One of our customers runs cleaning services in hospitals and wants a robot that works in reception and on the wards. Think of a friendly wheeled figure with a face, a screen for visitors, a head that turns and two arms that move, carrying a disinfection unit on its back. It drives itself round, fogs rooms with disinfectant, and between foggings cleans the air. We'd build about 100 a year. Price is middle of the market: it has to look good in a lobby, but nobody pays for show inside.

It should carry 16 litres of disinfectant and fog about 2 litres an hour, from high enough to clear the beds. For air, I want at least five changes an hour in a 60 m³ ward. It runs on 24 V, draws 490 W at most and works 3 hours between charges. The customer's docks are already on the wall: two contacts 48 mm apart, centred 160 mm above the floor. Keep it under 1.65 m high, 720 mm wide and 1.1 m long with the arms down, and under 110 kg empty. It drives at 1 m/s and has to manage 1:12 ramps with a full tank, including stopping on them.

People will touch it. Assume someone pulls an arm with 100 N or leans down on the head with 200 N. Anyone must be able to stop it at once, and one person must be able to push it away when it's dead. A leak must not reach the electrics. The cleaners want the tank out for washing without dismantling the machine. No cables or hoses on the outside, please; they catch and can't be wiped.

The designer's answer:

**What the ward asks of it**

At the limits, the robot weighs 110 + 16 = 126 kg. A 1:12 ramp then pulls it back with 126 × 9.81 / 12 = 103 N. Pulling an arm with 100 N near its lower end, 400 mm below the shoulder, tilts the joint with 40 N m. Liquid, the lamps' voltage and visitors' hands all have to be kept apart.

**Where the liquid goes**

1. The tank stands in a steel cabinet behind the figure, not inside the torso. There, a 320 × 260 mm tank would displace the frame, and a leak would run down over the computer and control board. The cabinet is 450 mm wide and 324 mm deep, with its roof at 985 mm.

2. The battery (170 × 260 × 215 mm, 13 kg) lies low and ahead of the drive axle, to balance the cabinet.

**Staying on the floor over a ramp**

3. Two 170 mm hub motors drive near the middle, with two castors ahead and two behind. Driving at the rear castors' position would make the nose sweep a radius of 906 mm in a turn; here the front sweeps about 565 mm.

4. With rigid axles, the drive wheels would hang free at the foot of a ramp. The castors lie 497 mm ahead of the axle and 344 mm behind, so the wheel must drop 497 × 344 / 841 / 12 = 17 mm. Swing arms give about 19 mm each way. Each spring presses with 81 mm × 2.35 N/mm = 190 N at 300 mm from the pivot, which is 286 N at the axle, 200 mm out. With the wheel's weight, about 330 N reaches the floor.

5. A 50 × 16 mm aluminium bar joins both arms. Independent arms would leave sideways pushes largely to the castors, 246 mm apart; joined, the wheels resist on their 344 mm track.

6. Each motor gives 6 N m, so both push with 2 × 6 / 0.085 = 141 N against 103 N and some 25 N of rolling resistance, at 2 % of the weight; for a short climb each has 15 N m at its peak. At 180 rpm they reach 1.6 m/s. Spring-applied brakes of 8 N m hold 188 N and close when power fails. A latching handle at the rear opens them through two Bowden cables, and its contact keeps the drives dead meanwhile.

**A chassis in a 19.5 mm gap**

7. Between battery and swing arm there are 19.5 mm. A 30 mm aluminium profile does not fit; a 3 mm steel cheek does. Two cheeks between 4 mm floor and top plates make a welded box, located by tabs and slots. A plate across its rear carries the charging contacts at 160 mm and takes the dock's push.

8. Four 20 mm square steel posts carry the torso's shelves and, at 928 mm, the 5 mm bridge for neck and shoulders.

**Arms and head that people pull**

9. All three joints use the same bearing housing with two 25 × 37 × 7 mm bearings, 20 mm apart. Pulled at its very tip, 451 mm down, the arm puts 45 N m / 0.02 m = 2.3 kN on each, against a static rating of about 2.6 kN.

10. A paddle needs an estimated 2 N m near its upper stop. A worm gear motor gives 3.5 N m and holds without a brake. As a worm cannot be driven back, a coupling slips at 4 N m. The arm then swings to a hard stop, 10.6° back or 80.6° forward. There, 100 N at the tip makes 45 N m, or 2.1 kN on an 8 mm hardened pin, which it bends with about 360 MPa.

11. The neck turns 45° each way through a 3:1 belt. A motor in line would block the shaft; beside it, the head's cables pass through a 16 mm bore. Its planetary gear can be turned back by hand.

12. The helmet's halves share a load only through the ears, which just snap in, and a hand on one side can put all 200 N on one of the head frame's four arms. It acts 81 mm out, from the helmet's wall to the frame's disc. On a 24 × 3 mm section even half of it would make 225 MPa, above the yield of about 190 MPa for 5052-H32. The frame is therefore 5 mm thick, and that one arm sees 200 N × 81 mm on 24 × 5 mm: 162 MPa.

**Fog and air, in turn**

13. Two floating ultrasonic atomisers make 2 × 1.1 = 2.2 l/h. The tank holds 27 litres in all, leaving room above the 16 for floats and fog. A fan blows the fog up a 32 mm stainless riser to a nozzle 1,305 mm high. A rigid riser lets condensate run back; a sagging hose would collect it.

14. Air enters a rear grille, passes a pleated filter and a 140 mm fan, rises past two 24 W UV-C lamps in the column and leaves downward under the cap. On a straight line between the fan's 540 m³/h and 650 Pa, an estimated 200 Pa leaves about 370 m³/h.

15. Fogging takes 129 W, air treatment 117 W. They never run together, which helps to hold the 490 W limit.

**Covers at a hundred a year**

16. The large curved covers are vacuum formed from 3 mm ABS. Injection moulds of this size would not pay at 100 a year. Forming asks for draft, rounded edges and trimming on a router; fits are taken from printed blocks inside.

**Cables**

17. Everything runs inside, mainly up one way through the torso's shelves. The rear module has one plug on the chassis and a sealed gland into the cabinet. The lamp circuit is isolated and runs in PTFE leads.

**Making**

- Chassis, torso frame, cabinet: laser-cut steel, bent where needed, welded, powder coated; posts sawn from tube.
- Lower box, rear panel, column, wheel guards: aluminium sheet.
- Joint housings, shafts, neck hub: turned.
- Swing arms: sawn and milled aluminium bar.
- Tank: rotationally moulded HDPE; lid from PP sheet.
- Cover blocks: printed. Ear rings, sensor strip, shoulder bosses: sintered nylon.
- Bought: hub motors, castors, gear motors, bearings, battery, electronics, fans, lamps, atomisers, hoses.

**Assembly and service**

1. Weld the chassis; add castors, switchgear, swing arms, wheels and pods.
2. Bolt on the torso frame with board, computer and joints.
3. Close the torso; fit paddles, head frame and helmet.
4. Slide in the battery from the front, then skirt and deck. They come off the same way.
5. Build the cabinet with tank, column and cap; bolt it on through four feet.
6. Hang the lower box, then fit door, filter and rear panel.

For washing, the tank is drained and the rear panel unscrewed. Wing nuts, hose clips and plugs come off by hand; the tank lifts 35 mm and draws out rearward.

**Check against the brief**

- Size: met; 1,500 high, 646 wide, 985 mm long with arms down.
- Mass under 110 kg: to be weighed. Estimates run from 82 kg to about 94 kg.
- 16 litres: met by the tank. 2 l/h: to be tested; the atomisers are rated at 2.2, but the fog must also get up the riser. Above the beds: met, with the nozzle at 1,305 mm; the mattress of a fully raised bed lies at about 1 m.
- Five air changes: to be tested; 300 m³/h needed, about 370 estimated.
- 24 V: met, with a battery of 25.6 V nominal. 490 W: missed if the hub motors run at their full rating while it fogs, as 2 × 200 + 129 = 529 W, before some 80 W for brakes, screens, lights and electronics; the controller must cap the drives' current, and that cap has to be worked out.
- 3 hours: to be tested. The battery holds 25.6 V × 60 Ah = 1.54 kWh, and the robot turns for its dock at 20 %. A mixed round takes an estimated 1.1 kWh; at a constant 490 W it would turn back after 2.5 hours. Whether the customer means that draw throughout must be asked; it would take a battery of 490 W × 3 h / 0.8 = 1.84 kWh, or 72 Ah.
- 1 m/s: met away from people, 1.6 m/s available. Ramp: force and brakes suffice; grip on wet floors is to be tested. Driving itself round: the lidar and range sensors are drawn; finding its way has to be proved on a ward.
- Dock contacts: met, 160 mm high and 48 mm apart.
- Arm and head loads: bearings and stop pin hold by calculation; the printed hub, the plates behind the joints, the head frame and the helmet are to be tested.
- Stop: met. Either of two buttons in series cuts drives, fog and lamps and closes the brakes. One sits on the cabinet's roof at the rear left, a long reach for someone in front, so the other is on the chest, under the screen and about 740 mm high. Pushing it dead: met by the release handle, which leaves about 25 N to push on the level and 103 + 25 = 128 N up a 1:12 ramp.
- Leak: missed if the drain tap breaks off, else to be tested. The welded tray drains through a hose past the switchgear to the floor; if a leak outruns the hose, the tray holds only (444 × 318 − 314 × 254) mm² × 20 mm = 1.2 litres round the tank. The tap's hole is 17 mm wide under some 180 mm of liquid; in the tray it stands 20 mm deep and runs out at a third of the speed, so drain and hose need at least 17 × √3 = 29 mm; the drain is 32 mm wide and the hose 35 mm. But the tap's jet would clear the tray's lip. A cover must turn it back into the tray and still let the cleaners reach the tap, whose tail stands out through the rear panel; and the 34 mm gap behind the tank must carry the water to the drain without topping the lip. Both have to be worked out.
- Tank removal: met, with one tool for the panel.
- Nothing loose outside: met.
- Price: not costed; the customer's limit must be asked, and parts and hours added up against it.

Weak spots I can't accept: empty, it tips sideways at about 150 N m, so some 105 N at the cap, or 137 N sideways at the middle of the head, is enough. The 344 mm track sets that limit, so the drive wheels must move outward with their pods, on longer axles. The pods are 612 mm wide, so the 720 mm allowed leaves 54 mm a side; with 330 N on each wheel that adds 2 × 330 × 0.054 = 36 N m, or 25 N at the cap, and a push test must show whether it is enough. Wheel guards, their wings, skirt and lower box have to be redrawn to meet the pods there. The front lip is one piece with the skirt, so there is no contact bumper, only range sensors. A pressure-sensitive edge must cut the drives and close the brakes on touch, and near people the robot may go only as fast as it can stop within the edge's squeeze. Its section, its place round the lip's three sensors and that speed have to be worked out. Stray UV at the cap must be measured before release.

The model that follows doesn't have the tap's cover, the wider track or the pressure-sensitive edge yet, and all three hold up its release.

design.py (build123d, millimetres) builds the pieces and their assembly, and ends with product, the parts list, where each made piece names the folder of its shop programs. Its other words: bodies: what moves as one, the first standing still; joins: how the copies of a body hold; joints: a tree, each at 0 in the pose drawn; stops: copies that meet at the end of a range; couples: gears, screws, belts and cables; rolls: how it runs on the floor; springs: their two ends; cables: drawn only; order: each copy with the way it comes from, and how far; show: about six seconds of the product at work; along: threaded on before the wire is fixed; carries: the load of its use; yearly: how many are made in a year; spec: the ratings, loads, sizes and flows of such a product; drives: what moves each axis; tools: tool points with their payload. Part 1 of 6:

FILE: design.py
"""Hospital disinfection service robot: a wheeled figure with a fogging and air-treatment module on its back.

The robot faces -y and +x is its left; the origin lies on the floor under the neck.
"""

import math
from functools import cache

from build123d import *


UP, DOWN = (Align.CENTER, Align.CENTER, Align.MIN), (Align.CENTER, Align.CENTER, Align.MAX)
SIDES = (1, -1)  # left, right
WALL = 3  # formed ABS covers
SEAM = 0.8  # between two covers
BOND, PAINTED = 0.1, 0.1  # a glue line; the coats between two faces
CLEAR = {3: 3.4, 4: 4.5, 5: 5.5, 6: 6.6, 8: 9, 10: 11}  # clearance holes
CLINCH_HOLE = {3: 4.2, 4: 5.4, 6: 8.7}  # self-clinching nuts, where a plate is too thin for a machine screw
PILOT, PILOT_DEEP = 2.7, 14  # for 3.5 mm tapping screws
LEAD_IN = 0.5  # chamfer on seats and shaft ends
TENON, TENON_PLAY = 20, 0.2  # tabs and slots locate the plates for welding

# Deck and skirt: plans are (half width, nose, radius of the front, radius of the corners) at MOUND_Z
MOUND_Z, MOUND_REAR, MOUND_DRAFT = 60, 330, 5
DECK_PLAN, LIP_PLAN = (224, -368, 620, 155), (245, -377, 760, 150)
DECK_Z, DECK_REAR, DECK_ROUND = 322, 257, 26
DECK_GAP, DECK_OPENING = 2, 104  # room for the scatter of the skirt's formed wall; half width under the torso
DECK_BROW, DECK_SLOPE, DECK_BROW_R = -168, 39, 200  # where the slope leaves the flat top
DECK_EDGE = [(-400, 130, 0), (-306, 130, 50), (-192, 276, 130), (DECK_REAR + 20, 286, 0)]  # (y, z, radius)
LIP_TOP = [(-420, 114, 0), (-264, 114, 40), (-174, 222, 200), (MOUND_REAR + 20, 262, 0)]
LIP_LOW, CHIN_Y = 75, -345  # ahead of CHIN_Y the lower edge is the chin's
LIP_EDGE = [(CHIN_Y, LIP_LOW, 0), (-236, LIP_LOW, 30), (-160, 184, 150), (120, 220, 0)]
CHIN = [(88, 63, 0), (102, LIP_LOW, 12), (260, LIP_LOW, 0), (260, 0, 0)]  # (x, z, radius) of what is cut away
LIP_ROUND, LEDGE_ROUND, SKIRT_REAR, SKIRT_RIM = 8, 4, 60, 42

# Wheel pods: (radius, height, corner radius) from the rim inward
POD_Y, POD_Z, POD_X, POD_R, POD_HIGH = 143, 187, 216, 137, 85
POD = [(POD_R + 1, -19, 0), (POD_R - 3, 56, 45), (108, POD_HIGH, 10), (86, POD_HIGH, 8), (68, POD_HIGH - 12, 10), (62, WALL, 8), (-20, WALL, 0), (-20, -19, 0)]
POD_RING, POD_LEAD = (104, 89, 5), 80  # light ring: outer and inner radius, thickness; height of its lead
POD_LAMP_R, RING_GROOVE = sum(POD_RING[:2]) / 2, (8, 2.5)  # the lamp lies in a groove under the ring: width, depth
POD_PLATE = (106, 1.5)  # on the hollow's floor

# Torso: a barrel, cut at the chest by the leaning shield
BARREL_R, BARREL_Z, BARREL_ARC = 247, 705, 870
TORSO_LOW, TORSO_TOP, TORSO_CONE, TORSO_ROUND = 350, 966, 5, 18  # TORSO_TOP is the apex of the shallow cone on top
BELT_LINE = 510  # seam between chest and belly
ARCH_R, ARCH_Z, ARCH_SWEEP = 148, 602, 720  # side panels
NECK_HOLE, SHOULDER_HOLE = 120, 78
SHIELD_LEAN, SHIELD_ORIGIN = 22.5, (0, -91, 957)
SHIELD_PLANE = Plane(SHIELD_ORIGIN, (1, 0, 0), (0, -math.cos(math.radians(SHIELD_LEAN)), math.sin(math.radians(SHIELD_LEAN))))
SHIELD_HALF, SHIELD_WIDEST, SHIELD_SWEEP, SHIELD_TIP, SHIELD_TOP = 197, -60, 500, 138, -8
RIM_T, RIM_WIDE, SHIELD_FACE, SHIELD_BEVEL = 15, 20, 45, 25
SCREEN_W, SCREEN_H, SCREEN_AT = 260, 173, -133  # 12.3 inch, 3:2
CAMERA_AT, CAMERA_D = (149, -71), 12
CHEST_STOP_AT = (0, -258)  # under the screen
RIM_SCREWS = [(s * x, y) for x, y in ((180, -120), (140, -260)) for s in SIDES]  # from inside the chest
STRIP_HALF, STRIP_HIGH, STRIP_PROUD = 122, 44, 2
SONAR_D, SONAR_PAIRS, SONAR_SPLIT = 22, (-22, 0, 22), 3.4  # angles round the belly
SCANNER_Z = 570  # the small dome under the shield's tip

# Shoulders and paddles; a paddle's x runs fore and aft, y up from the shoulder and z outward
SHOULDER_Z, BOSS_X, BOSS_R, HUB_R, HUB_GAP = 890, 246, 59, 52, 2
BOW_R, BOW_Y, BOW_X, PADDLE_T, PADDLE_CROWN, PADDLE_ROUND = 950, -140, 288, 35, 400, 10
PADDLE = [(58, 36, 16), (82, -90, 400), (80, -275, 350), (18, -451, 24)]  # half outline at PADDLE_FOOT
PADDLE_FOOT, PADDLE_DRAFT, CARRIER_T = 232, 3, 4
CHEVRON = [(0, -362, 2), (45, -232, 2), (33, -232, 2), (0, -304, 2)]
PANEL_LINES = [[(46, 22), (46, -38), (30, -62), (30, -160)], [(30, -118), (-62, -118)]]  # the right paddle is the same piece
PANEL_GROOVE = (1.5, 0.7)  # width, depth

# Head
HEAD_R, HEAD_Z, HEAD_LOW = 187, 1092, 960
VISOR_R, VISOR_CHIN, VISOR_T, VISOR_LAP = 152, 977, 2, 8
EAR_R, EAR_X, EAR_DISC_R, EAR_TIP, EAR_HOLE = 76, 196, 50, 212, 76
CROWN_SEAM = 150  # round the helmet's top, grooved like the panel lines

# Cabinet, lower box, column and cap
SHEET, CABINET_HALF, CABINET_FRONT, CABINET_REAR, CABINET_LOW, CABINET_TOP = 1.2, 225, 258, 582, 329, 985
HOOD_OUT, HOOD_LOW, HOOD_FOOT = 15, 886, 870
DOOR_Y, DOOR_Z, DOOR_GAP, DOOR_NOTCH = (287, 545), (346, 819), 2, (18, 40)
BOX_FRONT, BOX_REAR, BOX_LOW, BOX_T = 261, 604, 116, 1.5
COLUMN_Y, COLUMN_HALF, COLUMN_R, COLUMN_T, COLUMN_TOP, COLUMN_SLIT = 413, 110, 55, 1.5, 1357, 44
DUCT_HALF, DUCT_HIGH, DUCT_TOP = 27, 26, 1268
DUCT_GAP, REAR_T = 0.3, 1.5
NOZZLE_Z, NOZZLE_X, NOZZLE_D = 1305, 204, 58
CAP = [(178, 1340, 0), (173, 1433, 14), (106, 1500, 22), (-20, 1500, 0), (-20, 1340, 0)]
CAP_LOW = 1384
DISH = [(185, 1405, 0), (152, COLUMN_TOP, 8), (-20, COLUMN_TOP, 0), (-20, 1405, 0)]
CAP_POST_R, CAP_POSTS = 135, (25, 155, 205, 335)  # under the cap
CAP_INLET, CAP_VENT_R, CAP_VENTS = 160, (112, 146), (88, 160)  # the outlets: inner and outer edge; length at front and rear, and at the sides
INLET, SIGHT_SLIT = (166, 387, 96, 18), (200, 447, 4, 90)  # in the cabinet's front: x, z, width, height
ANTENNA_HOLE, LIGHT_HOLE, DRAIN_HOLE, SENSOR_HOLE = 6.5, 6, 17, 8.3
LEAD_GROMMET, NECK_GROMMET, GROMMET_HOLE = 12, 20, 40
BALLAST_LEAD = (COLUMN_HALF + DUCT_HIGH / 2, COLUMN_Y)
STOP_AT, ANTENNA_AT = (185, 497), (137, 912)  # x and y on the roof; degrees round the torso and height

# Chassis
FLOOR_Z, FLOOR_T, PLATE_T, TOP_Z, SPINE = 70, 4, 3, 315, 100
CHEEK_X, BED_Z, TOP_FACE = SPINE + PLATE_T, FLOOR_Z + FLOOR_T, TOP_Z + FLOOR_T
BOX_STAND, STAND_D, BOX_PIN = 12, 7.1, (5.5, 5)  # standoffs behind the lower box's rear wall; shoulder of the screws that it hangs on
SPINE_REAR, BOX_TOP, CHEEK_MID = BOX_REAR - BOX_T - BOX_STAND, TOP_FACE - BOX_PIN[1], SPINE + PLATE_T / 2
WING_X, WING_SPAN, GUARD_T, GUARD_SCREWS = 211, 118, 2, [(201, 172), (201, 200)]
WING_Y = [POD_Y - s * (WING_SPAN + PLATE_T / 2) for s in SIDES]  # front, rear
DECK_SCREWS, INFILL_SCREWS = ([(s * x, 240) for s in SIDES] for x in (114, 88))  # between torso and cabinet
STRAP_Y, STRAP_X = -240, 120  # the two screws on the deck's slope
TOE_Z, TOE_TURN = 92, 28  # the three sensors in the front lip
CLIFFS = [(s * x, y) for x, y in ((95, -353), (80, 574)) for s in SIDES]  # sensors that look down, outside the castors
SKIRT_BLOCK, SKIRT_HOLES = (20, 64), (56, 42)  # section and length; its upright and its level hole, from the skirt
SKIRT_NOSE_TURN, SKIRT_SIDE_Z = 4, 250
FRAME_SCREWS = [(s * 45, y) for s in SIDES for y in (-42, 72)]
CABINET_SCREWS = [(s * 185, y) for s in SIDES for y in (285, 555)]
FOOT_D, FOOT_CHAMFER, FOOT_PILOT, FOOT_SPIGOT = 20, 1, (10, 3), (12, 7)  # the cabinet's spacers; diameter and length below and above
BOX_SCREWS, KEYHOLE = [(s * 211, y) for s in SIDES for y in (305, 420, 535)], (9.5, 12)  # keyhole: eye, and its distance behind the screw
TRUNK, MODULE_LOOM, MODULE_AT = (0, 122), (-184, 420), (150, 270)  # cable ways; x and z of the module's socket in a rear wing
BATTERY, BATTERY_Y, BATTERY_FOOT, BATTERY_TONGUE = (170, 260, 215), -35, 3, 100
BATTERY_HOLES = [(s * 74, -143) for s in SIDES]  # in its foot, ahead of the case
REGULATOR_Y, REGULATOR_HOLES = 480, (150, 60)
GEAR_Y, GEAR_Z, GEAR_HOLES = 405, 220, (136, 60)  # the driver on the left cheek, contactor and main fuse on the right
FUSE_Y, GEAR_WAY_Y = 548, 503  # the charge guard on the left cheek, the branch fuse on the right; the window for their leads
DOCK_Z, DOCK_SCREWS, BOX_LOCKS = 160, [(s * 60, 0) for s in SIDES], [(s * 85, 0) for s in SIDES]
ROW_Z, SWITCH_X, REAR_EYES = 212, -40, (78, -78, 0)  # over the dock: the main switch; two sonars and the dock's receiver
DOCK_TOP, POCKET_Y, POCKET_W, POCKET_T = 240, 566, 120, 2  # the pocket of the brakes' release, above them
RELEASE_Z, RELEASE_D, RELEASE_STROKE = 280, 16, 12
FLOOR_TENONS, TOP_TENONS = (-288, -20, 529), (-50, 190, 560)  # y on a cheek
FRONT_TENONS, TALL_TENONS, DOCK_TENONS = (135, 195), (180, 295), (150, 222)  # z on front wing, on rear wing and rib, and on the dock plate

# Wheels and suspension
CASTORS = [(s * 123, y) for y in (-312, 529) for s in SIDES]  # swivel axes
CASTOR_D, CASTOR_W, CASTOR_TRAIL, CASTOR_HEAD, CASTOR_FORK = 50, 18, 22, 36, 22
WHEEL_D, WHEEL_W, WHEEL_X, WHEEL_Y, AXLE_D, AXLE_FLATS = 170, 50, 172, 185, 16, 13
ARM_W, ARM_H, ARM_X, ARM_NOSE, ARM_REACH, SPRING_REACH = 32, 25, 120.5, 13, 200, 300  # pivot to axle, and pivot to spring
PIVOT_Y, PIVOT_Z, SPRING_Y = WHEEL_Y - ARM_REACH, (WHEEL_D + AXLE_FLATS) / 2, WHEEL_Y - ARM_REACH + SPRING_REACH
PIN_D, BUSH_D, BUSH_L, LUG_X, LUG_TOP = 12, 14, 12, 138, 45
CLAMP_T, CLAMP_HOLES, CROSS_BAR = 6, (18, 32), (50, 16)
# The cross bar makes the two arms one, so the drive wheels carry roll on their own track: the empty robot tips sideways at 150 N m.
SPRING_D, SPRING_WIRE, SPRING_FITTED, SPRING_FREE, SPRING_COILS = 31, 3, 100, 181, 16
SPRING_TRAVEL, SLEEVE_D, SLEEVE_FLANGE = 30, 23, (31, 3)  # travel: down to the guide bolt's head, and up to the sleeve
SPRING_TOP, SLEEVE_L = PIVOT_Z + ARM_H / 2 + SPRING_FITTED + SLEEVE_FLANGE[1], SPRING_FITTED + SLEEVE_FLANGE[1] - SPRING_TRAVEL

# Torso frame
POST, POST_WALL, POST_R, POSTS = 20, 1.5, 2, [(s * 80, y) for s in SIDES for y in (-48, 78)]
SHELF_T, BLOCK, BLOCK_IN = 2, 24, 19
JOINT_T, BRIDGE_Z, BRIDGE_X = 5, 928, 193  # the plates that carry neck and shoulders
BRIDGE_TOP, SHOULDER_TENONS = BRIDGE_Z + JOINT_T, 52
WAIST_Z, LOWER_Z, UPPER_Z = 370, 485, 617  # top faces of the three shelves
BLOCKS = {  # by cover: (shelf, degrees round the torso)
    "belly": [(z, s * a) for z, a in ((WAIST_Z, 25), (LOWER_Z, 41)) for s in SIDES],
    "chest": [(UPPER_Z, s * 40) for s in SIDES],
    "back": [(z, s * a) for z, a in ((WAIST_Z, 155), (UPPER_Z, 140)) for s in SIDES],
    "left": [(z, 90 + s * a) for z, a in ((LOWER_Z, 25), (UPPER_Z, 21)) for s in SIDES],
    "right": [(z, -90 + s * a) for z, a in ((LOWER_Z, 25), (UPPER_Z, 21)) for s in SIDES]}
TOP_BLOCK_R, TOP_BLOCK_FOOT, TOP_BLOCKS = 108, 92, (62, -62, 118, -118)
WINDOW_R, WINDOW_T, LIDAR_Y, LIDAR_HOLES = 150, 3, -105, 36
BOARD, BOARD_CORNER, BOARD_HOLES, BOARD_Y, BOARD_LIFT = (134, 150, 2), 3, (124, 140), 15, 8
COMPUTER_HOLES, FRONT_WAY = (124, 70), (0, -92)
SOCKETS = {  # on the control board
    "supply": (-22, 67), "module power": (12, 67), "base": (-42, 66), "module signals": (42, 66), "computer": (24, -66), "sonar": (-6, -66),
    "left motor": (59, 16), "left encoder": (59, -2), "left lamp": (59, -20), "right motor": (-59, 16), "right encoder": (-59, -2), "right lamp": (-59, -20),
    "neck motor": (-59, 42), "neck encoder": (-34, -66), "head lamp": (42, -66), "brakes": (59, 36),
    "front sensors": (-59, -36), "floor scanner": (-59, -52), "rear sensors": (59, -46), "battery": (-49.5, -66), "chest stop": (9, -66)}

# Neck and shoulder joints: z runs outward from the plate that carries the housing
SHAFT_D, BEARING_D, BEARING_W, BEARING_AT = 25, 37, 7, (4, 24)
HOUSING_D, HOUSING_L, FLANGE_D, FLANGE_T, FLANGE_PCD, SPIGOT_D, LIP_D = 46, 36, 70, 7, 58, 40, 34.5
COLLAR_D, SHOULDER_END, NECK_END, SLIP, GRIP = 28.5, -31, -44, 0.02, 0.01  # SLIP and GRIP: off and on the shaft's diameter
ENCODER_Z, READER_R, READER_HOLES = -JOINT_T - 0.6, 49.3, 28
LONG_STAND, SHORT_STAND, STAND_HOLES = 80, 40, (68, 56)
MOTOR_SHAFT, MOTOR_HOLES = 8, [(x, y) for x in (-35, 13) for y in (-15, 15)]
WORM_BOSS, PLANET_BOSS, PLANET_PCD, PLANET_L = 13, 25, 32, 117  # the shoulders' and the neck's gear motors
SHOULDER_BORE, LEAD_Z, HUB_SCREW_Z, SHOULDER_TIP = 10, -26.5, 66, 78
WIDE_BORE, WIDE_BORE_END = 14, 4  # from the hub's end, so that the lamp's lead passes beside the stop pin
# A worm cannot be turned back, so a coupling that slips at 4 N m saves it when someone pushes a paddle. The neck's planetary gear simply gives way.
STUB, COUPLING = (16, 12), (44, 50)  # diameter and length
JOINT_SWING, SHOULDER_MID = 45, 35  # degrees from the middle of a range to each hard stop; a paddle hangs so far behind that middle
NECK_BORE, NECK_HUB_Z, NECK_HUB = 16, 38, (48, 14, 38)  # diameter, height, circle of screws
BELT_PITCH, BELT_TEETH, BELT_W, PULLEY_TEETH, BELT_CENTRES = 3, 100, 9, (60, 20), 87.92

# Head frame
HEAD_PLATE_Z, HEAD_T = BRIDGE_TOP + NECK_HUB_Z + NECK_HUB[1], 5
HEAD_FLOOR = HEAD_PLATE_Z + HEAD_T
HEAD_BLOCK_R, HEAD_BLOCKS, FACE_Y, FACE_Z, VESA = 134, (68, -68, 128, -128), -94, 1088, 75
SPEAKER_X, SPEAKER_HOLES = 192, 42
PADDLE_BLOCKS, HUB_SCREWS = (-70, -200, -400), [(s * 24, y) for s in SIDES for y in (12, -28)]

# Fogger and air treatment
TANK, TANK_Y, TANK_WALL, TANK_ROUND, TANK_MOUTH = (320, 260, 360), 415, 4, 25, (268, 208)
ROOF_T, TRAY_T, TRAY_LIP, RETURN, GASKET_T, LID_T = 2, 2, 22, 25, 6, 8
TRAY_R, TRAY_SEAM = 1, 0.15  # inside radius of its lips, and how far each ends short of the next
TANK_Z = CABINET_LOW + TRAY_T
LID_Z = TANK_Z + TANK[2] + GASKET_T * 2 / 3  # the foam is squeezed by a third
TIE_X, TIE_Y, TIE_HOLE, LID_SCREW_X, LID_BAR = 172, 98, 7, 127, (20, 2, 368)  # a bar's side, wall and length
TIE_RODS, LID_SCREWS = ([(a * x, TANK_Y + b * TIE_Y) for a in SIDES for b in SIDES] for x in (TIE_X, LID_SCREW_X))
TANK_STOPS = [(0, TANK_Y + s * 138) for s in SIDES]
TANK_LIFT = 35  # takes it over the tray's lip, and the lid's bars over the rods
RISER_D, RISER_WALL, RISER_X, RISER_BEND, RISER_LOW = 32, 1.5, -61, 64, 785
HOSE_WALL, HOSE_LAP, TAIL_HOLE, BUNG_HOLE = 3, 30, 34, 25  # the hoses from the lid to riser and filler; the lid's holes for their tails and for the atomisers' plugs
FLOAT_D, FLOAT_X = 124, 66
FAN, FAN_T, FAN_HOLES, FAN_HUB = 80, 25, 71.5, 35  # the mist fan
FAN_GAP, FAN_SHIELD_T = 10, 1.5  # the gap lets air in, and no finger
# Grille (260 cm2), filter (560 cm2), column and cap (140 cm2) take about 200 Pa at 360 m3/h, which the air fan gives: six changes an hour in a ward of 60 m3.
BIG_FAN, BIG_FAN_T, BIG_FAN_HOLES, BIG_FAN_HUB, FAN_WIRE = 140, 51, 124.5, 66, 1.6
FILTER, FILTER_RIM, FILTER_Z, FILTER_PLAY = (200, 320, 25), 8, 835, 0.5  # it slides out rearward under the hood
PLENUM_T, PLENUM_RAIL, PLENUM_X, PLENUM_Y = 1, 7, 66.5, (CABINET_FRONT + SHEET + CABINET_REAR) / 2  # the filter's box
GRILLE_SLOT, GRILLE_PITCH, GRILLE_COUNT, GRILLE_Z = (60, 8), (70, 13), (5, 11), 760  # in the rear panel
LID_SOCKETS, LID_SOCKET_Z = [(x, y) for x in (-196, -166) for y in (526, 556)], 866  # where the tank's four leads plug in
MIST_FAN_AT, LEVEL_AT, BUNG_AT, AIR_FAN_X = (70, 395), (-118, 348), (-112, 405), 38
FILLER_AT, FILLER_D, FILLER_PCD, FILLER_DEEP = (-168, 474), 56, 72, 40  # the neck in the roof, beside the column
FILL_X, FILL_KNEE, FILL_LEAN = -104, 880, 30  # its hose: x at the lid, height of the upper bend, degrees
LEVELS = (50, 210)  # depths at which the floats switch: empty, and 16 litres
DRAIN_AT, TRAY_DRAIN_AT, TRAY_DRAIN = (110, 362), (177, 440), (35, 1.5, 40)  # the tray's drain: tube, wall, length
LAMPS = [(-62, COLUMN_Y + s * 60) for s in SIDES]
STEADY_T, STEADY_DROP, STEADY_POSTS = 3, 50, [(-88, s * 28) for s in SIDES]
PANEL_SCREWS = [(s * (CABINET_HALF - 14), z) for s in SIDES for z in (375, 605, 835)]
TAB, EAR_W, TAB_HOLES, TAB_TURNS = (80, 24), 30, 56, (0, 180, 270)  # the column's feet and ears
DUCT_SCREWS, BALLAST_SCREWS, NOZZLE_PLATE_SCREWS, FLANGE_Y = (1030, 1075, 1160, 1240), (1073, 1166), (1282, 1340), 41
SADDLE_SCREWS = (1020, 1228)  # in line with the ballast's
MAGNETS, MAGNET, HOOK_SPAN = (420, 720), (16, 4.5), 160  # on the side door
COLLAR_SCREWS, COLLAR_L = 46, 30


# ---------------------------------------------------------------- outlines and outer bodies

def polar(radius, degrees, z=0):
    """A point round the robot's upright axis; 0 degrees is straight ahead, 90 is its left."""
    return Vector(radius * math.sin(math.radians(degrees)), -radius * math.cos(math.radians(degrees)), z)


def outline(corners, inset=0):
    """A face through (x, y, corner radius), drawn in by inset."""
    with BuildSketch() as face:
        points = [c[:2] for c in corners]
        turn = sum(a[0] * b[1] - b[0] * a[1] for a, b in zip(points, points[1:] + points[:1]))
        Polygon(*(points if turn > 0 else points[::-1]), align=None)
        for x, y, radius in corners:
            if radius:
                fillet(face.vertices().sort_by_distance((x, y, 0))[0], radius)
        if inset:
            offset(amount=-inset, kind=Kind.INTERSECTION)
    return face.sketch


def mirrored(half):
    """Corners of a symmetric outline from those on its +x side."""
    return half + [(-x, y, r) for x, y, r in half[::-1] if x]


def under(line, floor=0):
    """Corners of the area below a line of (y, z, radius)."""
    return line + [(line[-1][0], floor, 0), (line[0][0], floor, 0)]


def creases(part, above):
    """The edges above a height at which two faces meet at an angle, as (outside, inside) corners."""
    found = ([], [])
    for edge in part.edges():
        mid, pair = edge @ 0.5, [f for f in part.faces() if any(edge.is_same(e) for e in f.edges())]
        if len(pair) == 2 and mid.Z > above:
            a, b = (f.normal_at(mid) for f in pair)
            if a.dot(b) < 0.99:
                found[part.is_inside(mid + (a - b).normalized() * 0.3)].append(edge)
    return found


def base_plan(plan, inset):
    half, nose, sweep, corner = plan
    with BuildSketch() as face:
        with Locations((0, nose + sweep)):
            Circle(sweep - inset)
        with Locations((0, MOUND_REAR - inset)):
            Rectangle(2 * (half - inset), 1000, align=(Align.CENTER, Align.MAX), mode=Mode.INTERSECT)
        fillet(face.vertices().group_by(Axis.Y)[0], corner - inset)
        fillet(face.vertices().group_by(Axis.Y)[-1], 70 - inset)
    return face.sketch


def mound(plan, top, edge_radius, inset):
    """A drafted plan, cut down to a side profile, with its upper edge rounded."""
    with BuildPart() as body:
        with BuildSketch(Plane.XY.offset(MOUND_Z)):
            add(base_plan(plan, inset))
        extrude(amount=DECK_Z, taper=MOUND_DRAFT)
        with BuildSketch(Plane.YZ):
            add(outline(under(top), inset))
        extrude(amount=400, both=True, mode=Mode.INTERSECT)
        fillet(creases(body.part, MOUND_Z + 1)[0], edge_radius - inset)
    return body.part


def deck_height(y):
    """Height of the deck's straight slope."""
    return DECK_Z - (DECK_BROW - y) * math.tan(math.radians(DECK_SLOPE))


@cache
def deck_body(inset):
    return mound(DECK_PLAN, [(-420, deck_height(-420), 0), (DECK_BROW, DECK_Z, DECK_BROW_R), (MOUND_REAR + 20, DECK_Z, 0)], DECK_ROUND, inset)


@cache
def skirt_body(inset):
    with BuildPart() as body:
        add(deck_body(WALL + DECK_GAP + inset))
        add(mound(LIP_PLAN, LIP_TOP, LIP_ROUND, inset))
        fillet(creases(body.part, MOUND_Z + 1)[1], LEDGE_ROUND + inset)
    return body.part


def turned_body(profile, inset):
    """A cover of revolution about z."""
    with BuildPart() as body:
        with BuildSketch(Plane.XZ):
            add(outline(profile, inset))
            split(bisect_by=Plane.YZ)
        revolve(axis=Axis.Z)
    return body.part


def barrel_radius(z, inset=0):
    return BARREL_R - BARREL_ARC + math.sqrt((BARREL_ARC - inset) ** 2 - (z - BARREL_Z) ** 2)


@cache
def barrel(inset):
    low, top, fall = TORSO_LOW - 40, TORSO_TOP - inset / math.cos(math.radians(TORSO_CONE)), math.tan(math.radians(TORSO_CONE))
    with BuildPart() as body:
        with BuildSketch(Plane.XZ) as side:
            Polygon((0, low), (300, low), (300, top - 300 * fall), (0, top), align=None)
            with Locations(Location((BARREL_R - BARREL_ARC, BARREL_Z), 180)):
                Circle(BARREL_ARC - inset, mode=Mode.INTERSECT)
            fillet(side.vertices().sort_by(Axis.Y)[-2], TORSO_ROUND - inset)
        revolve(axis=Axis.Z)
    return body.part.rotate(Axis.Z, 50)


@cache
def chest_body(inset):
    """The barrel with the flat on which the shield sits."""
    flat = SHIELD_PLANE.offset(-inset)
    with BuildPart() as body:
        add(barrel(inset))
        split(bisect_by=flat, keep=Keep.BOTTOM)
        fillet(body.faces().filter_by(flat)[0].edges(), 8 - inset)
    return body.part


def arch(grow):
    """A side panel's outline in y and z."""
    radius, low = ARCH_R + grow, TORSO_LOW - 10
    foot = ARCH_R - ARCH_SWEEP + math.sqrt((ARCH_SWEEP + grow) ** 2 - (ARCH_Z - low) ** 2)
    with BuildSketch() as face:
        with BuildLine():
            ThreePointArc((radius, ARCH_Z), (0, ARCH_Z + radius), (-radius, ARCH_Z))
            for side in SIDES:
                TangentArc((side * radius, ARCH_Z), (side * foot, low), tangent=(0, -1))
            Line((foot, low), (-foot, low))
        make_face()
    return face.sketch


def shield_outline(inset, corner=10):
    with BuildSketch() as face:
        with Locations((0, SHIELD_TOP - inset)):
            Rectangle(600, 600, align=(Align.CENTER, Align.MAX))
        for side in SIDES:
            with Locations(Location((side * (SHIELD_HALF - SHIELD_SWEEP), SHIELD_WIDEST), 90)):
                Circle(SHIELD_SWEEP - inset, mode=Mode.INTERSECT)
        fillet(face.vertices().sort_by(Axis.Y)[0], SHIELD_TIP - inset)
        fillet(face.vertices().group_by(Axis.Y)[-1], corner)
    return face.sketch


@cache
def shield_body(inset):
    """Stands on z = 0: a short drafted wall, a bevel and the flat face."""
    high, wall = SHIELD_FACE - RIM_T, 9
    section = outline([(3, -10, 0), (4, wall, 0), (SHIELD_BEVEL, high, 0), (100, high, 0), (100, -10, 0)], inset)
    with BuildPart() as body:
        for step in section.vertices().filter_by(lambda v: v.X < 50).sort_by(Axis.Y):
            with BuildSketch(Plane.XY.offset(step.Y)):
                add(shield_outline(step.X, 14 - inset))
        loft(ruled=True)
        fillet(creases(body.part, 0)[0], 7 - inset)
    return body.part


def paddle_outline(inset=0):
    return outline(mirrored(PADDLE), inset)


def bow(lift):
    """The cylinder to which a paddle is bowed, lift outside its rim."""
    with BuildPart() as body:
        with Locations(Location((0, BOW_Y, BOW_X - BOW_R), (0, 90, 0))):
            Cylinder(BOW_R + lift, 400)
    return body.part


def on_bow(y, lift=0, x=0):
    """A place on that cylinder, its z pointing outward."""
    lean = math.degrees(math.asin((y - BOW_Y) / BOW_R))
    return Pos(x, BOW_Y, BOW_X - BOW_R) * Rot(-lean, 0, 0) * Pos(0, 0, BOW_R + lift)


@cache
def crown(inset):
    """The doubly curved outer face of a paddle."""
    axis = Axis((0, BOW_Y, BOW_X - BOW_R), (1, 0, 0))
    with BuildPart() as body:
        with BuildSketch(Plane.XZ.offset(-BOW_Y)) as section:
            with Locations((0, BOW_X + PADDLE_T - PADDLE_CROWN)):
                Circle(PADDLE_CROWN - inset)
            with Locations((0, BOW_X)):
                Rectangle(240, 240, mode=Mode.INTERSECT)
        revolve(section.sketch.rotate(axis, -15), axis=axis, revolution_arc=40)
    return body.part


@cache
def paddle_body(inset):
    with BuildPart() as body:
        with BuildSketch(Plane.XY.offset(PADDLE_FOOT)):
            add(paddle_outline(inset))
        extrude(amount=110, taper=PADDLE_DRAFT)
        add(crown(inset), mode=Mode.INTERSECT)
        fillet(creases(body.part, PADDLE_FOOT + 1)[0], PADDLE_ROUND - inset)
    return body.part


@cache
def ball(radius):
    with BuildPart() as body:
        with Locations((0, 0, HEAD_Z)):
            Sphere(radius)
    return body.part


def visor_outline(grow):
    """In x and z."""
    with BuildSketch() as face:
        with Locations(Location((0, HEAD_Z), -90)):
            Circle(VISOR_R + grow)
        with Locations((0, VISOR_CHIN - grow)):
            Rectangle(400, 400, align=(Align.CENTER, Align.MIN), mode=Mode.INTERSECT)
        fillet(face.vertices().group_by(Axis.Y)[0], 8 + grow)
    return face.sketch


# ---------------------------------------------------------------- places that several pieces share

def at(point, way=(0, 0, 1), across=None):
    """A place whose z points along way."""
    return Plane(origin=point, x_dir=across, z_dir=way).location


def grid(pitch, x=0, y=0):
    return [(x + a * pitch[0] / 2, y + b * pitch[1] / 2) for a in SIDES for b in SIDES]


def ring_of(diameter, angles):
    return [(diameter / 2 * math.cos(math.radians(a)), diameter / 2 * math.sin(math.radians(a))) for a in angles]


def on_barrel(z, degrees):
    """On the torso's outside, z pointing out of it."""
    rise = (z - BARREL_Z) / BARREL_ARC
    return at(polar(barrel_radius(z), degrees, z), polar(math.sqrt(1 - rise**2), degrees, rise), polar(1, degrees + 90))


def on_top(degrees):
    cone = math.radians(TORSO_CONE)
    return at(polar(TOP_BLOCK_R, degrees, TORSO_TOP - TOP_BLOCK_R * math.tan(cone)), polar(math.sin(cone), degrees, math.cos(cone)))


def on_helmet(degrees):
    drop = HEAD_FLOOR + BLOCK / 2 - HEAD_Z
    way = polar(math.sqrt(HEAD_R**2 - drop**2), degrees, drop)
    return at(way + (0, 0, HEAD_Z), way)


def on_lip(side):
    """One of the three sensors in the front lip; side 0 is the middle one."""
    half, nose, sweep, corner = LIP_PLAN
    draft, turn = math.radians(MOUND_DRAFT), side * TOE_TURN
    centre = Vector(side * (half - corner), nose + sweep - math.sqrt((sweep - corner) ** 2 - (side * (half - corner)) ** 2), TOE_Z)
    return at(centre + polar(corner - (TOE_Z - MOUND_Z) * math.tan(draft), turn), polar(math.cos(draft), turn, math.sin(draft)), polar(1, turn + 90))


def in_skirt(y, z, degrees, reach):
    """On the skirt's inside, where its plan lies reach from the point y on the centre line; -y points at the wall."""
    return Pos(0, y, z) * Rot(0, 0, degrees) * Pos(0, WALL + (z - MOUND_Z) * math.tan(math.radians(MOUND_DRAFT)) - reach)


def block_screw(shelf, degrees):
    return polar(barrel_radius(shelf, WALL) - BLOCK_IN, degrees, shelf)


def cover_screws(cover):
    return [on_barrel(z + BLOCK / 2, a) for z, a in BLOCKS[cover]]


def sunk(place, depth):
    return place * Pos(0, 0, -depth)


FLIP = Rot(180, 0, 0)
TURNS = (Location(), Rot(0, 0, 180))  # left to right about the neck
ON_SLOPE = at((0, STRAP_Y, deck_height(STRAP_Y)), polar(math.sin(math.radians(DECK_SLOPE)), 0, math.cos(math.radians(DECK_SLOPE))), (1, 0, 0))
DECK_HOLES = [Pos(x, y, DECK_Z) for x, y in DECK_SCREWS] + [ON_SLOPE * Pos(s * STRAP_X, 0) for s in SIDES]
LIP_HOLES = [on_lip(s) for s in (0, 1, -1)]
SKIRT_BLOCKS = ([in_skirt(LIP_PLAN[1] + LIP_PLAN[2], BED_Z, s * SKIRT_NOSE_TURN, LIP_PLAN[2]) for s in SIDES]
                + [in_skirt(WING_Y[0] - (PLATE_T + SKIRT_BLOCK[0]) / 2, SKIRT_SIDE_Z, s * 90, DECK_PLAN[0] - WALL - DECK_GAP) for s in SIDES])
SKIRT_SCREWS = ([block * Pos(0, SKIRT_HOLES[0], SKIRT_BLOCK[0]) for block in SKIRT_BLOCKS[:2]]
                + [block * at((-s * SKIRT_BLOCK[0] / 2, SKIRT_HOLES[1], SKIRT_BLOCK[0] / 2), (-s, 0, 0)) for s, block in zip(SIDES, SKIRT_BLOCKS[2:])])
BATTERY_SCREWS, BATTERY_STOP_Y = [(x, BATTERY_Y + y) for x, y in BATTERY_HOLES], BATTERY_Y + (BATTERY[1] + PLATE_T) / 2
BATTERY_TENONS = [s * (BATTERY_TONGUE / 2 + 14) for s in SIDES]
GEAR_SCREWS = grid(GEAR_HOLES, GEAR_Y, GEAR_Z) + [(FUSE_Y, GEAR_Z + s * GEAR_HOLES[1] / 2) for s in SIDES]  # y and z on a cheek
PODS = [at((s * POD_X, POD_Y, POD_Z), (s, 0, 0), (0, s, 0)) for s in SIDES]
POD_HOLES = ring_of(76, (90, 210, 330))
SWINGS = [Pos(s * ARM_X, PIVOT_Y, PIVOT_Z) for s in SIDES]
HUBS = [at((s * WHEEL_X, WHEEL_Y, WHEEL_D / 2), (s, 0, 0), (0, s, 0)) for s in SIDES]
SHIELD_SEAT = SHIELD_PLANE.location
RIM_HOLES = [SHIELD_SEAT * Pos(x, y) for x, y in RIM_SCREWS]
SHIELD = SHIELD_SEAT * Pos(0, 0, RIM_T + BOND)
SHIELD_INSIDE = SHIELD * Pos(0, 0, SHIELD_FACE - RIM_T - WALL - BOND)
CHEST_STOP = SHIELD * Pos(*CHEST_STOP_AT, SHIELD_FACE - RIM_T)
SONARS = [on_barrel(BELT_LINE, a + s * SONAR_SPLIT) * Pos(0, 0, STRIP_PROUD - 1) for a in SONAR_PAIRS for s in SIDES]
ANTENNA, SCANNER = on_barrel(ANTENNA_AT[1], ANTENNA_AT[0]), on_barrel(SCANNER_Z, 0)
PADDLES = [turn * at((0, 0, SHOULDER_Z), (1, 0, 0), (0, 1, 0)) for turn in TURNS]
EARS = [turn * at((0, 0, HEAD_Z), (1, 0, 0), (0, 1, 0)) for turn in TURNS]
# Left shoulder, right shoulder, neck; each has its encoder's reader on its -y side.
JOINTS = [paddle * Pos(0, 0, BRIDGE_X) for paddle in PADDLES] + [Pos(0, 0, BRIDGE_TOP)]
NECK = JOINTS[2]
MOTOR_SHAFTS = [joint * Pos(0, 0, -JOINT_T - LONG_STAND - PLATE_T) for joint in JOINTS[:2]] + [NECK * Pos(0, BELT_CENTRES, -JOINT_T - SHORT_STAND - PLATE_T)]
MOTORS = [shaft * Rot(0, 0, turn) for shaft, turn in zip(MOTOR_SHAFTS, (90, 90, -90))]
FLANGE_HOLES, BOSS_HOLES = ring_of(FLANGE_PCD, (45, 135, 225, 315)), ring_of(FLANGE_PCD, (0, 180))
READER_SCREWS = [(s * READER_HOLES / 2, -READER_R) for s in SIDES]
NECK_HUB_HOLES, PLANET_HOLES = (ring_of(d, (45, 135, 225, 315)) for d in (NECK_HUB[2], PLANET_PCD))
COLUMN = Pos(0, COLUMN_Y)
TAB_SCREWS = [polar(COLUMN_HALF - TAB[1] + 9, turn) + polar(s * TAB_HOLES / 2, turn + 90) for turn in TAB_TURNS for s in SIDES]
DISH_SCREWS = [polar(COLUMN_HALF - TAB[1] + 9, turn) for turn in TAB_TURNS]
CAP_POST_PLACES = [COLUMN * Rot(0, 0, a) for a in CAP_POSTS]
FANS = [Pos(*MIST_FAN_AT, LID_Z + LID_T), Pos(AIR_FAN_X, COLUMN_Y, CABINET_TOP - ROOF_T - PLENUM_T) * FLIP]
AIR_FAN_SCREWS, PLENUM_SCREWS = grid((BIG_FAN_HOLES,) * 2, AIR_FAN_X, COLUMN_Y), [(AIR_FAN_X, COLUMN_Y + s * (BIG_FAN / 2 + 9)) for s in SIDES]
LAMP_SCREWS = [(x, y + s * 28) for x, y in LAMPS for s in SIDES]
FILLER, LID_PIPES = Pos(*FILLER_AT, CABINET_TOP), [(RISER_X, COLUMN_Y), (FILL_X, FILLER_AT[1])]
FILLER_HOLES = ring_of(FILLER_PCD, (60, 180, 300))
DOOR_MID = sum(DOOR_Y) / 2
DOOR_STOPS = [Pos(CABINET_HALF - SHEET, DOOR_MID, sum(MAGNETS) / 2) * Rot(turn, 0, 0) * Pos(0, DOOR_Y[1] - DOOR_MID) for turn in (0, 180)]


def strip(points, thickness, radius):
    """The section of a bent sheet: points run along one face, and the metal lies to their left."""
    ways = [(Vector(b) - Vector(a)).normalized() for a, b in zip(points, points[1:])]
    near, far = [], []
    for point, a, b in zip(points, ways[:1] + ways, ways + ways[-1:]):
        turn, mitre = a.cross(b).Z, Vector(-a.Y - b.Y, a.X + b.X) * (thickness / (1 + a.dot(b)))
        radii = (0, 0) if abs(turn) < 1e-6 else (radius + thickness, radius) if turn > 0 else (radius, radius + thickness)
        near.append((*point, radii[0]))
        far.append((point[0] + mitre.X, point[1] + mitre.Y, radii[1]))
    return outline(near + far[::-1])


def holes(places, diameter, depth=None):
    """Drills the piece that is being built: through all, or depth to each side of the places."""
    with Locations(*places):
        Cylinder(diameter / 2, 2 * (depth or 1500), mode=Mode.SUBTRACT)


def keep(x=(-999, 999), y=(-999, 999), z=(-999, 1999)):
    """Trims the piece that is being built to a box."""
    with Locations((x[0], y[0], z[0])):
        Box(x[1] - x[0], y[1] - y[0], z[1] - z[0], align=Align.MIN, mode=Mode.INTERSECT)


def slot(length, width, x=0, y=0, radius=None):
    with BuildSketch() as face:
        with Locations((x, y)):
            RectangleRounded(length, width, radius) if radius else SlotOverall(length, width)
    return face.sketch


def disc(diameter, x=0, y=0):
    with BuildSketch() as face:
        with Locations((x, y)):
            Circle(diameter / 2)
    return face.sketch


def tenons(places, width, height):
    """Tabs on the sketch that is being drawn."""
    with Locations(*places):
        Rectangle(width, height)


def mortises(places, width, height):
    """Slots for such tabs."""
    with Locations(*places):
        Rectangle(width + TENON_PLAY, height + TENON_PLAY, mode=Mode.SUBTRACT)


# ---------------------------------------------------------------- chassis: a welded box spine

AXLE_WAY, LEAD_WAY = (68, 152), (22, 66)  # width and top of a cheek's notch; the floor's notch, ahead of the axle and behind it
LUG_TENON, STRAP_TENON = -4, 12


def make_floor_plate():
    with BuildPart() as plate:
        with BuildSketch():
            add(base_plan(LIP_PLAN, 7))
            with Locations((0, -288)):
                Rectangle(600, 200, align=(Align.CENTER, Align.MAX), mode=Mode.INTERSECT)
            add(outline(mirrored([(175, -300, 0), (CHEEK_X, -240, 30), (CHEEK_X, PIVOT_Y - 35, 4), (LUG_X + 10, PIVOT_Y - 25, 4), (LUG_X + 10, PIVOT_Y + 15, 4), (CHEEK_X, PIVOT_Y + 15, 0),
                                  (CHEEK_X, 470, 20), (148, 505, 15), (148, 553, 15), (CHEEK_X, SPINE_REAR, 0)])))
            for y, length in ((-240, 110), (BATTERY_Y, 210), (412, 276)):
                add(slot(130, length, 0, y, 20), mode=Mode.SUBTRACT)
            for s in SIDES:  # a hub motor's leads drop through here with its wheel
                add(slot(106, sum(LEAD_WAY), s * CHEEK_X, WHEEL_Y + (LEAD_WAY[1] - LEAD_WAY[0]) / 2, 16), mode=Mode.SUBTRACT)
            mortises([(s * CHEEK_MID, y) for s in SIDES for y in FLOOR_TENONS], PLATE_T, TENON)
            mortises([(s * (LUG_X + FLOOR_T / 2), PIVOT_Y + LUG_TENON) for s in SIDES], FLOOR_T, TENON)
            mortises([(x, BATTERY_STOP_Y) for x in BATTERY_TENONS], TENON, PLATE_T)
        extrude(amount=FLOOR_T)
        holes(CASTORS, 10.5)
        holes(CLIFFS, SENSOR_HOLE)
        holes(BATTERY_SCREWS, CLINCH_HOLE[6])
        holes(grid(REGULATOR_HOLES, 0, REGULATOR_Y) + SKIRT_SCREWS[:2], CLINCH_HOLE[4])
    return plate.part


def make_cheek():
    """Stands in y and z; its front edge follows the deck's slope."""
    drop = (WALL + FLOOR_T) / math.cos(math.radians(DECK_SLOPE))
    with BuildPart() as cheek:
        with BuildSketch(Plane.YZ):
            add(outline([(-300, BED_Z, 0), (SPINE_REAR, BED_Z, 0), (SPINE_REAR, TOP_Z, 0), (-110, TOP_Z, 0), (-200, deck_height(-200) - drop, 0), (-300, deck_height(-300) - drop, 10)]))
            tenons([(y, z + FLOOR_T / 2) for z, row in ((FLOOR_Z, FLOOR_TENONS), (TOP_Z, TOP_TENONS)) for y in row], TENON, FLOOR_T)
            tenons([(SPINE_REAR + PLATE_T / 2, z) for z in DOCK_TENONS], PLATE_T, TENON)
            tenons([Location((STRAP_Y, deck_height(STRAP_Y)), DECK_SLOPE) * Pos(0, -WALL - FLOOR_T)], STRAP_TENON, 2 * PLATE_T)
            for window in ((100, 96, -215, 153), (110, 184, -95, 194), (196, 98, POD_Y, 239), (84, 50, 87, 123), (AXLE_WAY[0], 2 * AXLE_WAY[1], WHEEL_Y, 0), (290, 54, 395, 123), (36, 56, 300, 262),
                           (90, 90, GEAR_Y, GEAR_Z + 10), (34, 110, GEAR_WAY_Y, GEAR_Z + 10)):
                add(slot(*window, 16), mode=Mode.SUBTRACT)
            mortises([(WING_Y[0], z) for z in FRONT_TENONS] + [(y, z) for y in (PIVOT_Y, WING_Y[1]) for z in TALL_TENONS], PLATE_T, TENON)
            mortises([(SPRING_Y, SPRING_TOP + CLAMP_T / 2)], TENON, CLAMP_T)
            with Locations((PIVOT_Y, PIVOT_Z)):
                Circle(PIN_D / 2, mode=Mode.SUBTRACT)
            with Locations(*GEAR_SCREWS):
                Circle(CLINCH_HOLE[4] / 2, mode=Mode.SUBTRACT)
        extrude(amount=PLATE_T / 2, both=True)
    return cheek.part


def make_top_plate():
    with BuildPart() as plate:
        with BuildSketch():
            add(outline(mirrored([(124, -92, 10), (124, DECK_REAR + 2, 6), (CABINET_HALF - 3, DECK_REAR + 2, 3), (CABINET_HALF - 3, BOX_REAR - 3, 5)])))
            for window in ((150, 76, 0, 15), (150, 84, 0, 202), (170, 296, 0, 416), (82, 216, 159, TANK_Y), (82, 216, -159, TANK_Y), (48, 44, 60, TRUNK[1]), (48, 44, -60, TRUNK[1])):
                add(slot(*window, 16), mode=Mode.SUBTRACT)
            with Locations(*[(x, y + KEYHOLE[1] / 2) for x, y in BOX_SCREWS]):
                SlotCenterToCenter(KEYHOLE[1], BOX_PIN[0] + 0.5, rotation=90, mode=Mode.SUBTRACT)
            mortises([(s * CHEEK_MID, y) for s in SIDES for y in TOP_TENONS], PLATE_T, TENON)
        extrude(amount=FLOOR_T)
        holes([(x, y + KEYHOLE[1]) for x, y in BOX_SCREWS], KEYHOLE[0])
        holes(DECK_SCREWS + INFILL_SCREWS, 4)
        holes(FRAME_SCREWS, CLINCH_HOLE[6])
        holes(CABINET_SCREWS, FOOT_PILOT[0] + 0.5)
        holes([TRUNK], GROMMET_HOLE)
        holes([(s * ARM_X, SPRING_Y) for s in SIDES], 22)  # a socket reaches the nuts of the guide bolts
    return plate.part


def wing(corners, tabs, hole, diameter, window):
    with BuildPart() as plate:
        with BuildSketch(Plane.XZ):
            add(outline(corners))
            tenons([(CHEEK_MID, z) for z in tabs], PLATE_T, TENON)
            with Locations(*GUARD_SCREWS):
                Circle(CLEAR[4] / 2, mode=Mode.SUBTRACT)
            add(disc(diameter, *hole), mode=Mode.SUBTRACT)
            add(slot(*window, 12), mode=Mode.SUBTRACT)
        extrude(amount=PLATE_T / 2, both=True)
    return plate.part


def make_front_wing():
    """Notched over the swing arm; its ear carries the skirt."""
    x, _, z = SKIRT_SCREWS[2].position
    return wing([(CHEEK_X, 114, 0), (LUG_X + 4, 114, 4), (LUG_X + 4, 98, 3), (WING_X, 98, 10), (WING_X, 210, 4), (x + 12, 210, 8), (x + 12, z + 12, 4), (x - 12, z + 12, 8), (CHEEK_X, 210, 0)],
                FRONT_TENONS, (x, z), CLINCH_HOLE[4], (64, 72, 153, 168))


def make_rear_wing():
    """The right one carries the module's socket."""
    return wing([(CHEEK_X, 160, 0), (WING_X, 160, 4), (WING_X, 270, 3), (CABINET_HALF - 3, 270, 3), (CABINET_HALF - 3, TOP_Z, 0), (CHEEK_X, TOP_Z, 0)], TALL_TENONS, MODULE_AT, 20.4,
                (38, 66, 166, 211))


def make_pivot_lug():
    with BuildPart() as lug:
        with BuildSketch(Plane.YZ):
            add(outline([(-22, BED_Z - PIVOT_Z, 0), (15, BED_Z - PIVOT_Z, 0), (15, LUG_TOP, 8), (-15, LUG_TOP, 8)]))
            tenons([(LUG_TENON, BED_Z - FLOOR_T / 2 - PIVOT_Z)], TENON, FLOOR_T)
            Circle(PIN_D / 2, mode=Mode.SUBTRACT)
        extrude(amount=FLOOR_T / 2, both=True)
    return lug.part

def make_pivot_rib():
    """Ties the lug to the cheek and the top plate, over the arm."""
    low = PIVOT_Z + ARM_H / 2 + 6
    with BuildPart() as rib:
        with BuildSketch(Plane.XZ):
            add(outline([(CHEEK_X, low, 0), (LUG_X, low, 0), (LUG_X, PIVOT_Z + LUG_TOP + 3, 0), (122, TOP_Z, 0), (CHEEK_X, TOP_Z, 0)]))
            tenons([(CHEEK_MID, z) for z in TALL_TENONS], PLATE_T, TENON)
        extrude(amount=PLATE_T / 2, both=True)
    return rib.part


def make_spring_bracket():
    """The guide bolt screws into it from below; the right one is turned over."""
    half, front = ARM_X - CHEEK_X, BOX_FRONT + PLATE_T - SPRING_Y
    with BuildPart() as bracket:
        with BuildSketch():
            add(outline(mirrored([(half, front, 0), (half, 18, 3)])))
            tenons([(CHEEK_MID - ARM_X, 0)], PLATE_T, TENON)
        extrude(amount=CLAMP_T / 2, both=True)
        holes([(0, 0)], 8)
    return bracket.part


def make_nose_strap():
    """One on each cheek, clear of the battery's way; the deck's screw is the origin."""
    with BuildPart() as strap:
        with BuildSketch():
            add(slot(38, 28, -7, 0, 5))
            mortises([(CHEEK_MID - STRAP_X, 0)], PLATE_T, STRAP_TENON)
        extrude(amount=-FLOOR_T)
        holes([(0, 0)], 4)
    return strap.part


def make_battery_stop():
    """A bridge under which the battery's tongue slides."""
    with BuildPart() as stop:
        with BuildSketch(Plane.XZ):
            add(outline(mirrored([(BATTERY_TENONS[0] + TENON / 2 + 4, 0, 0), (BATTERY_TENONS[0] + TENON / 2 + 4, 20, 5)])))
            Rectangle(BATTERY_TONGUE + 1, 2 * BATTERY_FOOT + 1, mode=Mode.SUBTRACT)
            tenons([(x, -FLOOR_T / 2) for x in BATTERY_TENONS], TENON, FLOOR_T)
        extrude(amount=PLATE_T / 2, both=True)
    return stop.part


def make_dock_plate():
    """Across the cheeks' ends: it takes the dock's push, and carries all that is wired, so that the lower box comes off freely."""
    with BuildPart() as plate:
        with BuildSketch(Plane.XZ):
            add(outline(mirrored([(CHEEK_X + 9, DOCK_Z - 28, 5), (CHEEK_X + 9, DOCK_TOP, 5)])))
            tenons([(0, DOCK_TOP + POCKET_T / 2)], TENON, POCKET_T)
            mortises([(s * CHEEK_MID, z) for s in SIDES for z in DOCK_TENONS], PLATE_T, TENON)
            add(slot(76, 20, 0, DOCK_Z), mode=Mode.SUBTRACT)  # the pads' terminals
            for diameter, z, row in ((CLINCH_HOLE[4], DOCK_Z, [x for x, _ in DOCK_SCREWS]), (STAND_D, DOCK_Z, [x for x, _ in BOX_LOCKS]), (22.3, ROW_Z, [SWITCH_X]), (18.3, ROW_Z, REAR_EYES)):
                with Locations(*[(x, z) for x in row]):
                    Circle(diameter / 2, mode=Mode.SUBTRACT)
        extrude(amount=-PLATE_T)
    return plate.part


def make_release_pocket():
    """Between dock plate and top plate; it sets the handle of the brakes' release back into the lower box."""
    with BuildPart() as pocket:
        with BuildSketch(Plane.YZ):
            add(strip([(POCKET_Y, TOP_Z), (POCKET_Y, DOCK_TOP), (BOX_REAR - 2 * BOX_T, DOCK_TOP)], POCKET_T, POCKET_T))
        extrude(amount=POCKET_W / 2, both=True)
        with Locations((0, SPINE_REAR + PLATE_T / 2, DOCK_TOP)):
            Box(TENON + TENON_PLAY, PLATE_T + TENON_PLAY, POCKET_T, align=UP, mode=Mode.SUBTRACT)
        holes([at((0, POCKET_Y, RELEASE_Z), (0, 1, 0))], RELEASE_D + 0.3)
    return pocket.part


def make_wheel_guard():
    """Closes the back of a pod and carries its rim and its floor; z points outward."""
    with BuildPart() as guard:
        extrude(disc(2 * POD_R), amount=-GUARD_T)
        keep(x=(2 * GUARD_T - WING_SPAN, WING_SPAN - 2 * GUARD_T))
        with BuildSketch(Plane.XZ.offset(POD_Z - GUARD_SCREWS[1][1] - 10)):
            add(strip([(WING_SPAN, -24), (WING_SPAN, 0), (-WING_SPAN, 0), (-WING_SPAN, -24)], GUARD_T, GUARD_T))
        extrude(amount=GUARD_SCREWS[1][1] - GUARD_SCREWS[0][1] + 20)
        holes([at((0, z - POD_Z, x - POD_X), (1, 0, 0)) for x, z in GUARD_SCREWS], CLINCH_HOLE[4])
        holes(POD_HOLES, CLINCH_HOLE[4])
        holes([(0, POD_LEAD)], LEAD_GROMMET)  # lead of the light ring
    return guard.part


# ---------------------------------------------------------------- suspension

ARM_L, AXLE_GROOVE, ARM_SLOT = ARM_NOSE + SPRING_REACH + 18, AXLE_D + 0.1, (SPRING_REACH + 1, 15)  # slot: middle and length


def make_swing_arm():
    """The pivot is the origin; the axle lies in the groove underneath."""
    with BuildPart() as arm:
        with Locations((0, -ARM_NOSE, 0)):
            Box(ARM_W, ARM_L, ARM_H, align=(Align.CENTER, Align.MIN, Align.CENTER))
        with Locations((0, ARM_REACH, 0)):
            Box(ARM_W, AXLE_GROOVE, ARM_H, align=DOWN, mode=Mode.SUBTRACT)
        holes([at((0, 0, 0), (1, 0, 0))], BUSH_D)
        chamfer(arm.edges().filter_by(GeomType.CIRCLE), LEAD_IN)
        holes(grid(CLAMP_HOLES, 0, ARM_REACH), 6)
        with BuildSketch():
            with Locations((0, ARM_SLOT[0])):
                SlotOverall(ARM_SLOT[1], CLEAR[8], rotation=90)
        extrude(amount=ARM_H, both=True, mode=Mode.SUBTRACT)
    return arm.part


def make_axle_clamp():
    with BuildPart() as clamp:
        extrude(slot(ARM_W, CLAMP_HOLES[1] + 18, radius=4), amount=-CLAMP_T)
        holes(grid(CLAMP_HOLES), CLEAR[6])
    return clamp.part


CROSS_BAR_L, CROSS_BAR_HOLES = 2 * ARM_X + ARM_W, [place for s in SIDES for place in grid(CLAMP_HOLES, s * ARM_X)]


def make_cross_bar():
    """Lies on both arms over the axles. With one wheel off the floor it passes 66 N m, and twists by half a degree."""
    with BuildPart() as bar:
        Box(CROSS_BAR_L, *CROSS_BAR, align=UP)
        holes(CROSS_BAR_HOLES, CLEAR[6])
    return bar.part


PIN_GRIP, PIN_PLAY, PIN_HEAD, PIN_END = LUG_X + FLOOR_T - SPINE, 0.04, (18, 3), (5, 0.8)  # head: diameter, height; end: length, chamfer
PIN_CLIP, CLIP_T = (9, 1.2, 0.6), 1.1  # groove of the E-clip DIN 6799: diameter, width, play


def make_pivot_pin():
    with BuildPart() as pin:
        Cylinder(PIN_HEAD[0] / 2, PIN_HEAD[1], align=DOWN)
        Cylinder((PIN_D - PIN_PLAY) / 2, PIN_GRIP + PIN_END[0], align=UP)
        chamfer(pin.edges().group_by(Axis.Z)[-1], PIN_END[1])
        with BuildSketch(Plane.XY.offset(PIN_GRIP + PIN_CLIP[2])):
            Circle(PIN_D)
            Circle(PIN_CLIP[0] / 2, mode=Mode.SUBTRACT)
        extrude(amount=PIN_CLIP[1], mode=Mode.SUBTRACT)
    return pin.part


def make_suspension_spring():
    with BuildPart() as spring:
        Cylinder(SPRING_D / 2, SPRING_FITTED, align=UP)
        holes([(0, 0)], SPRING_D - 2 * SPRING_WIRE)
    return spring.part
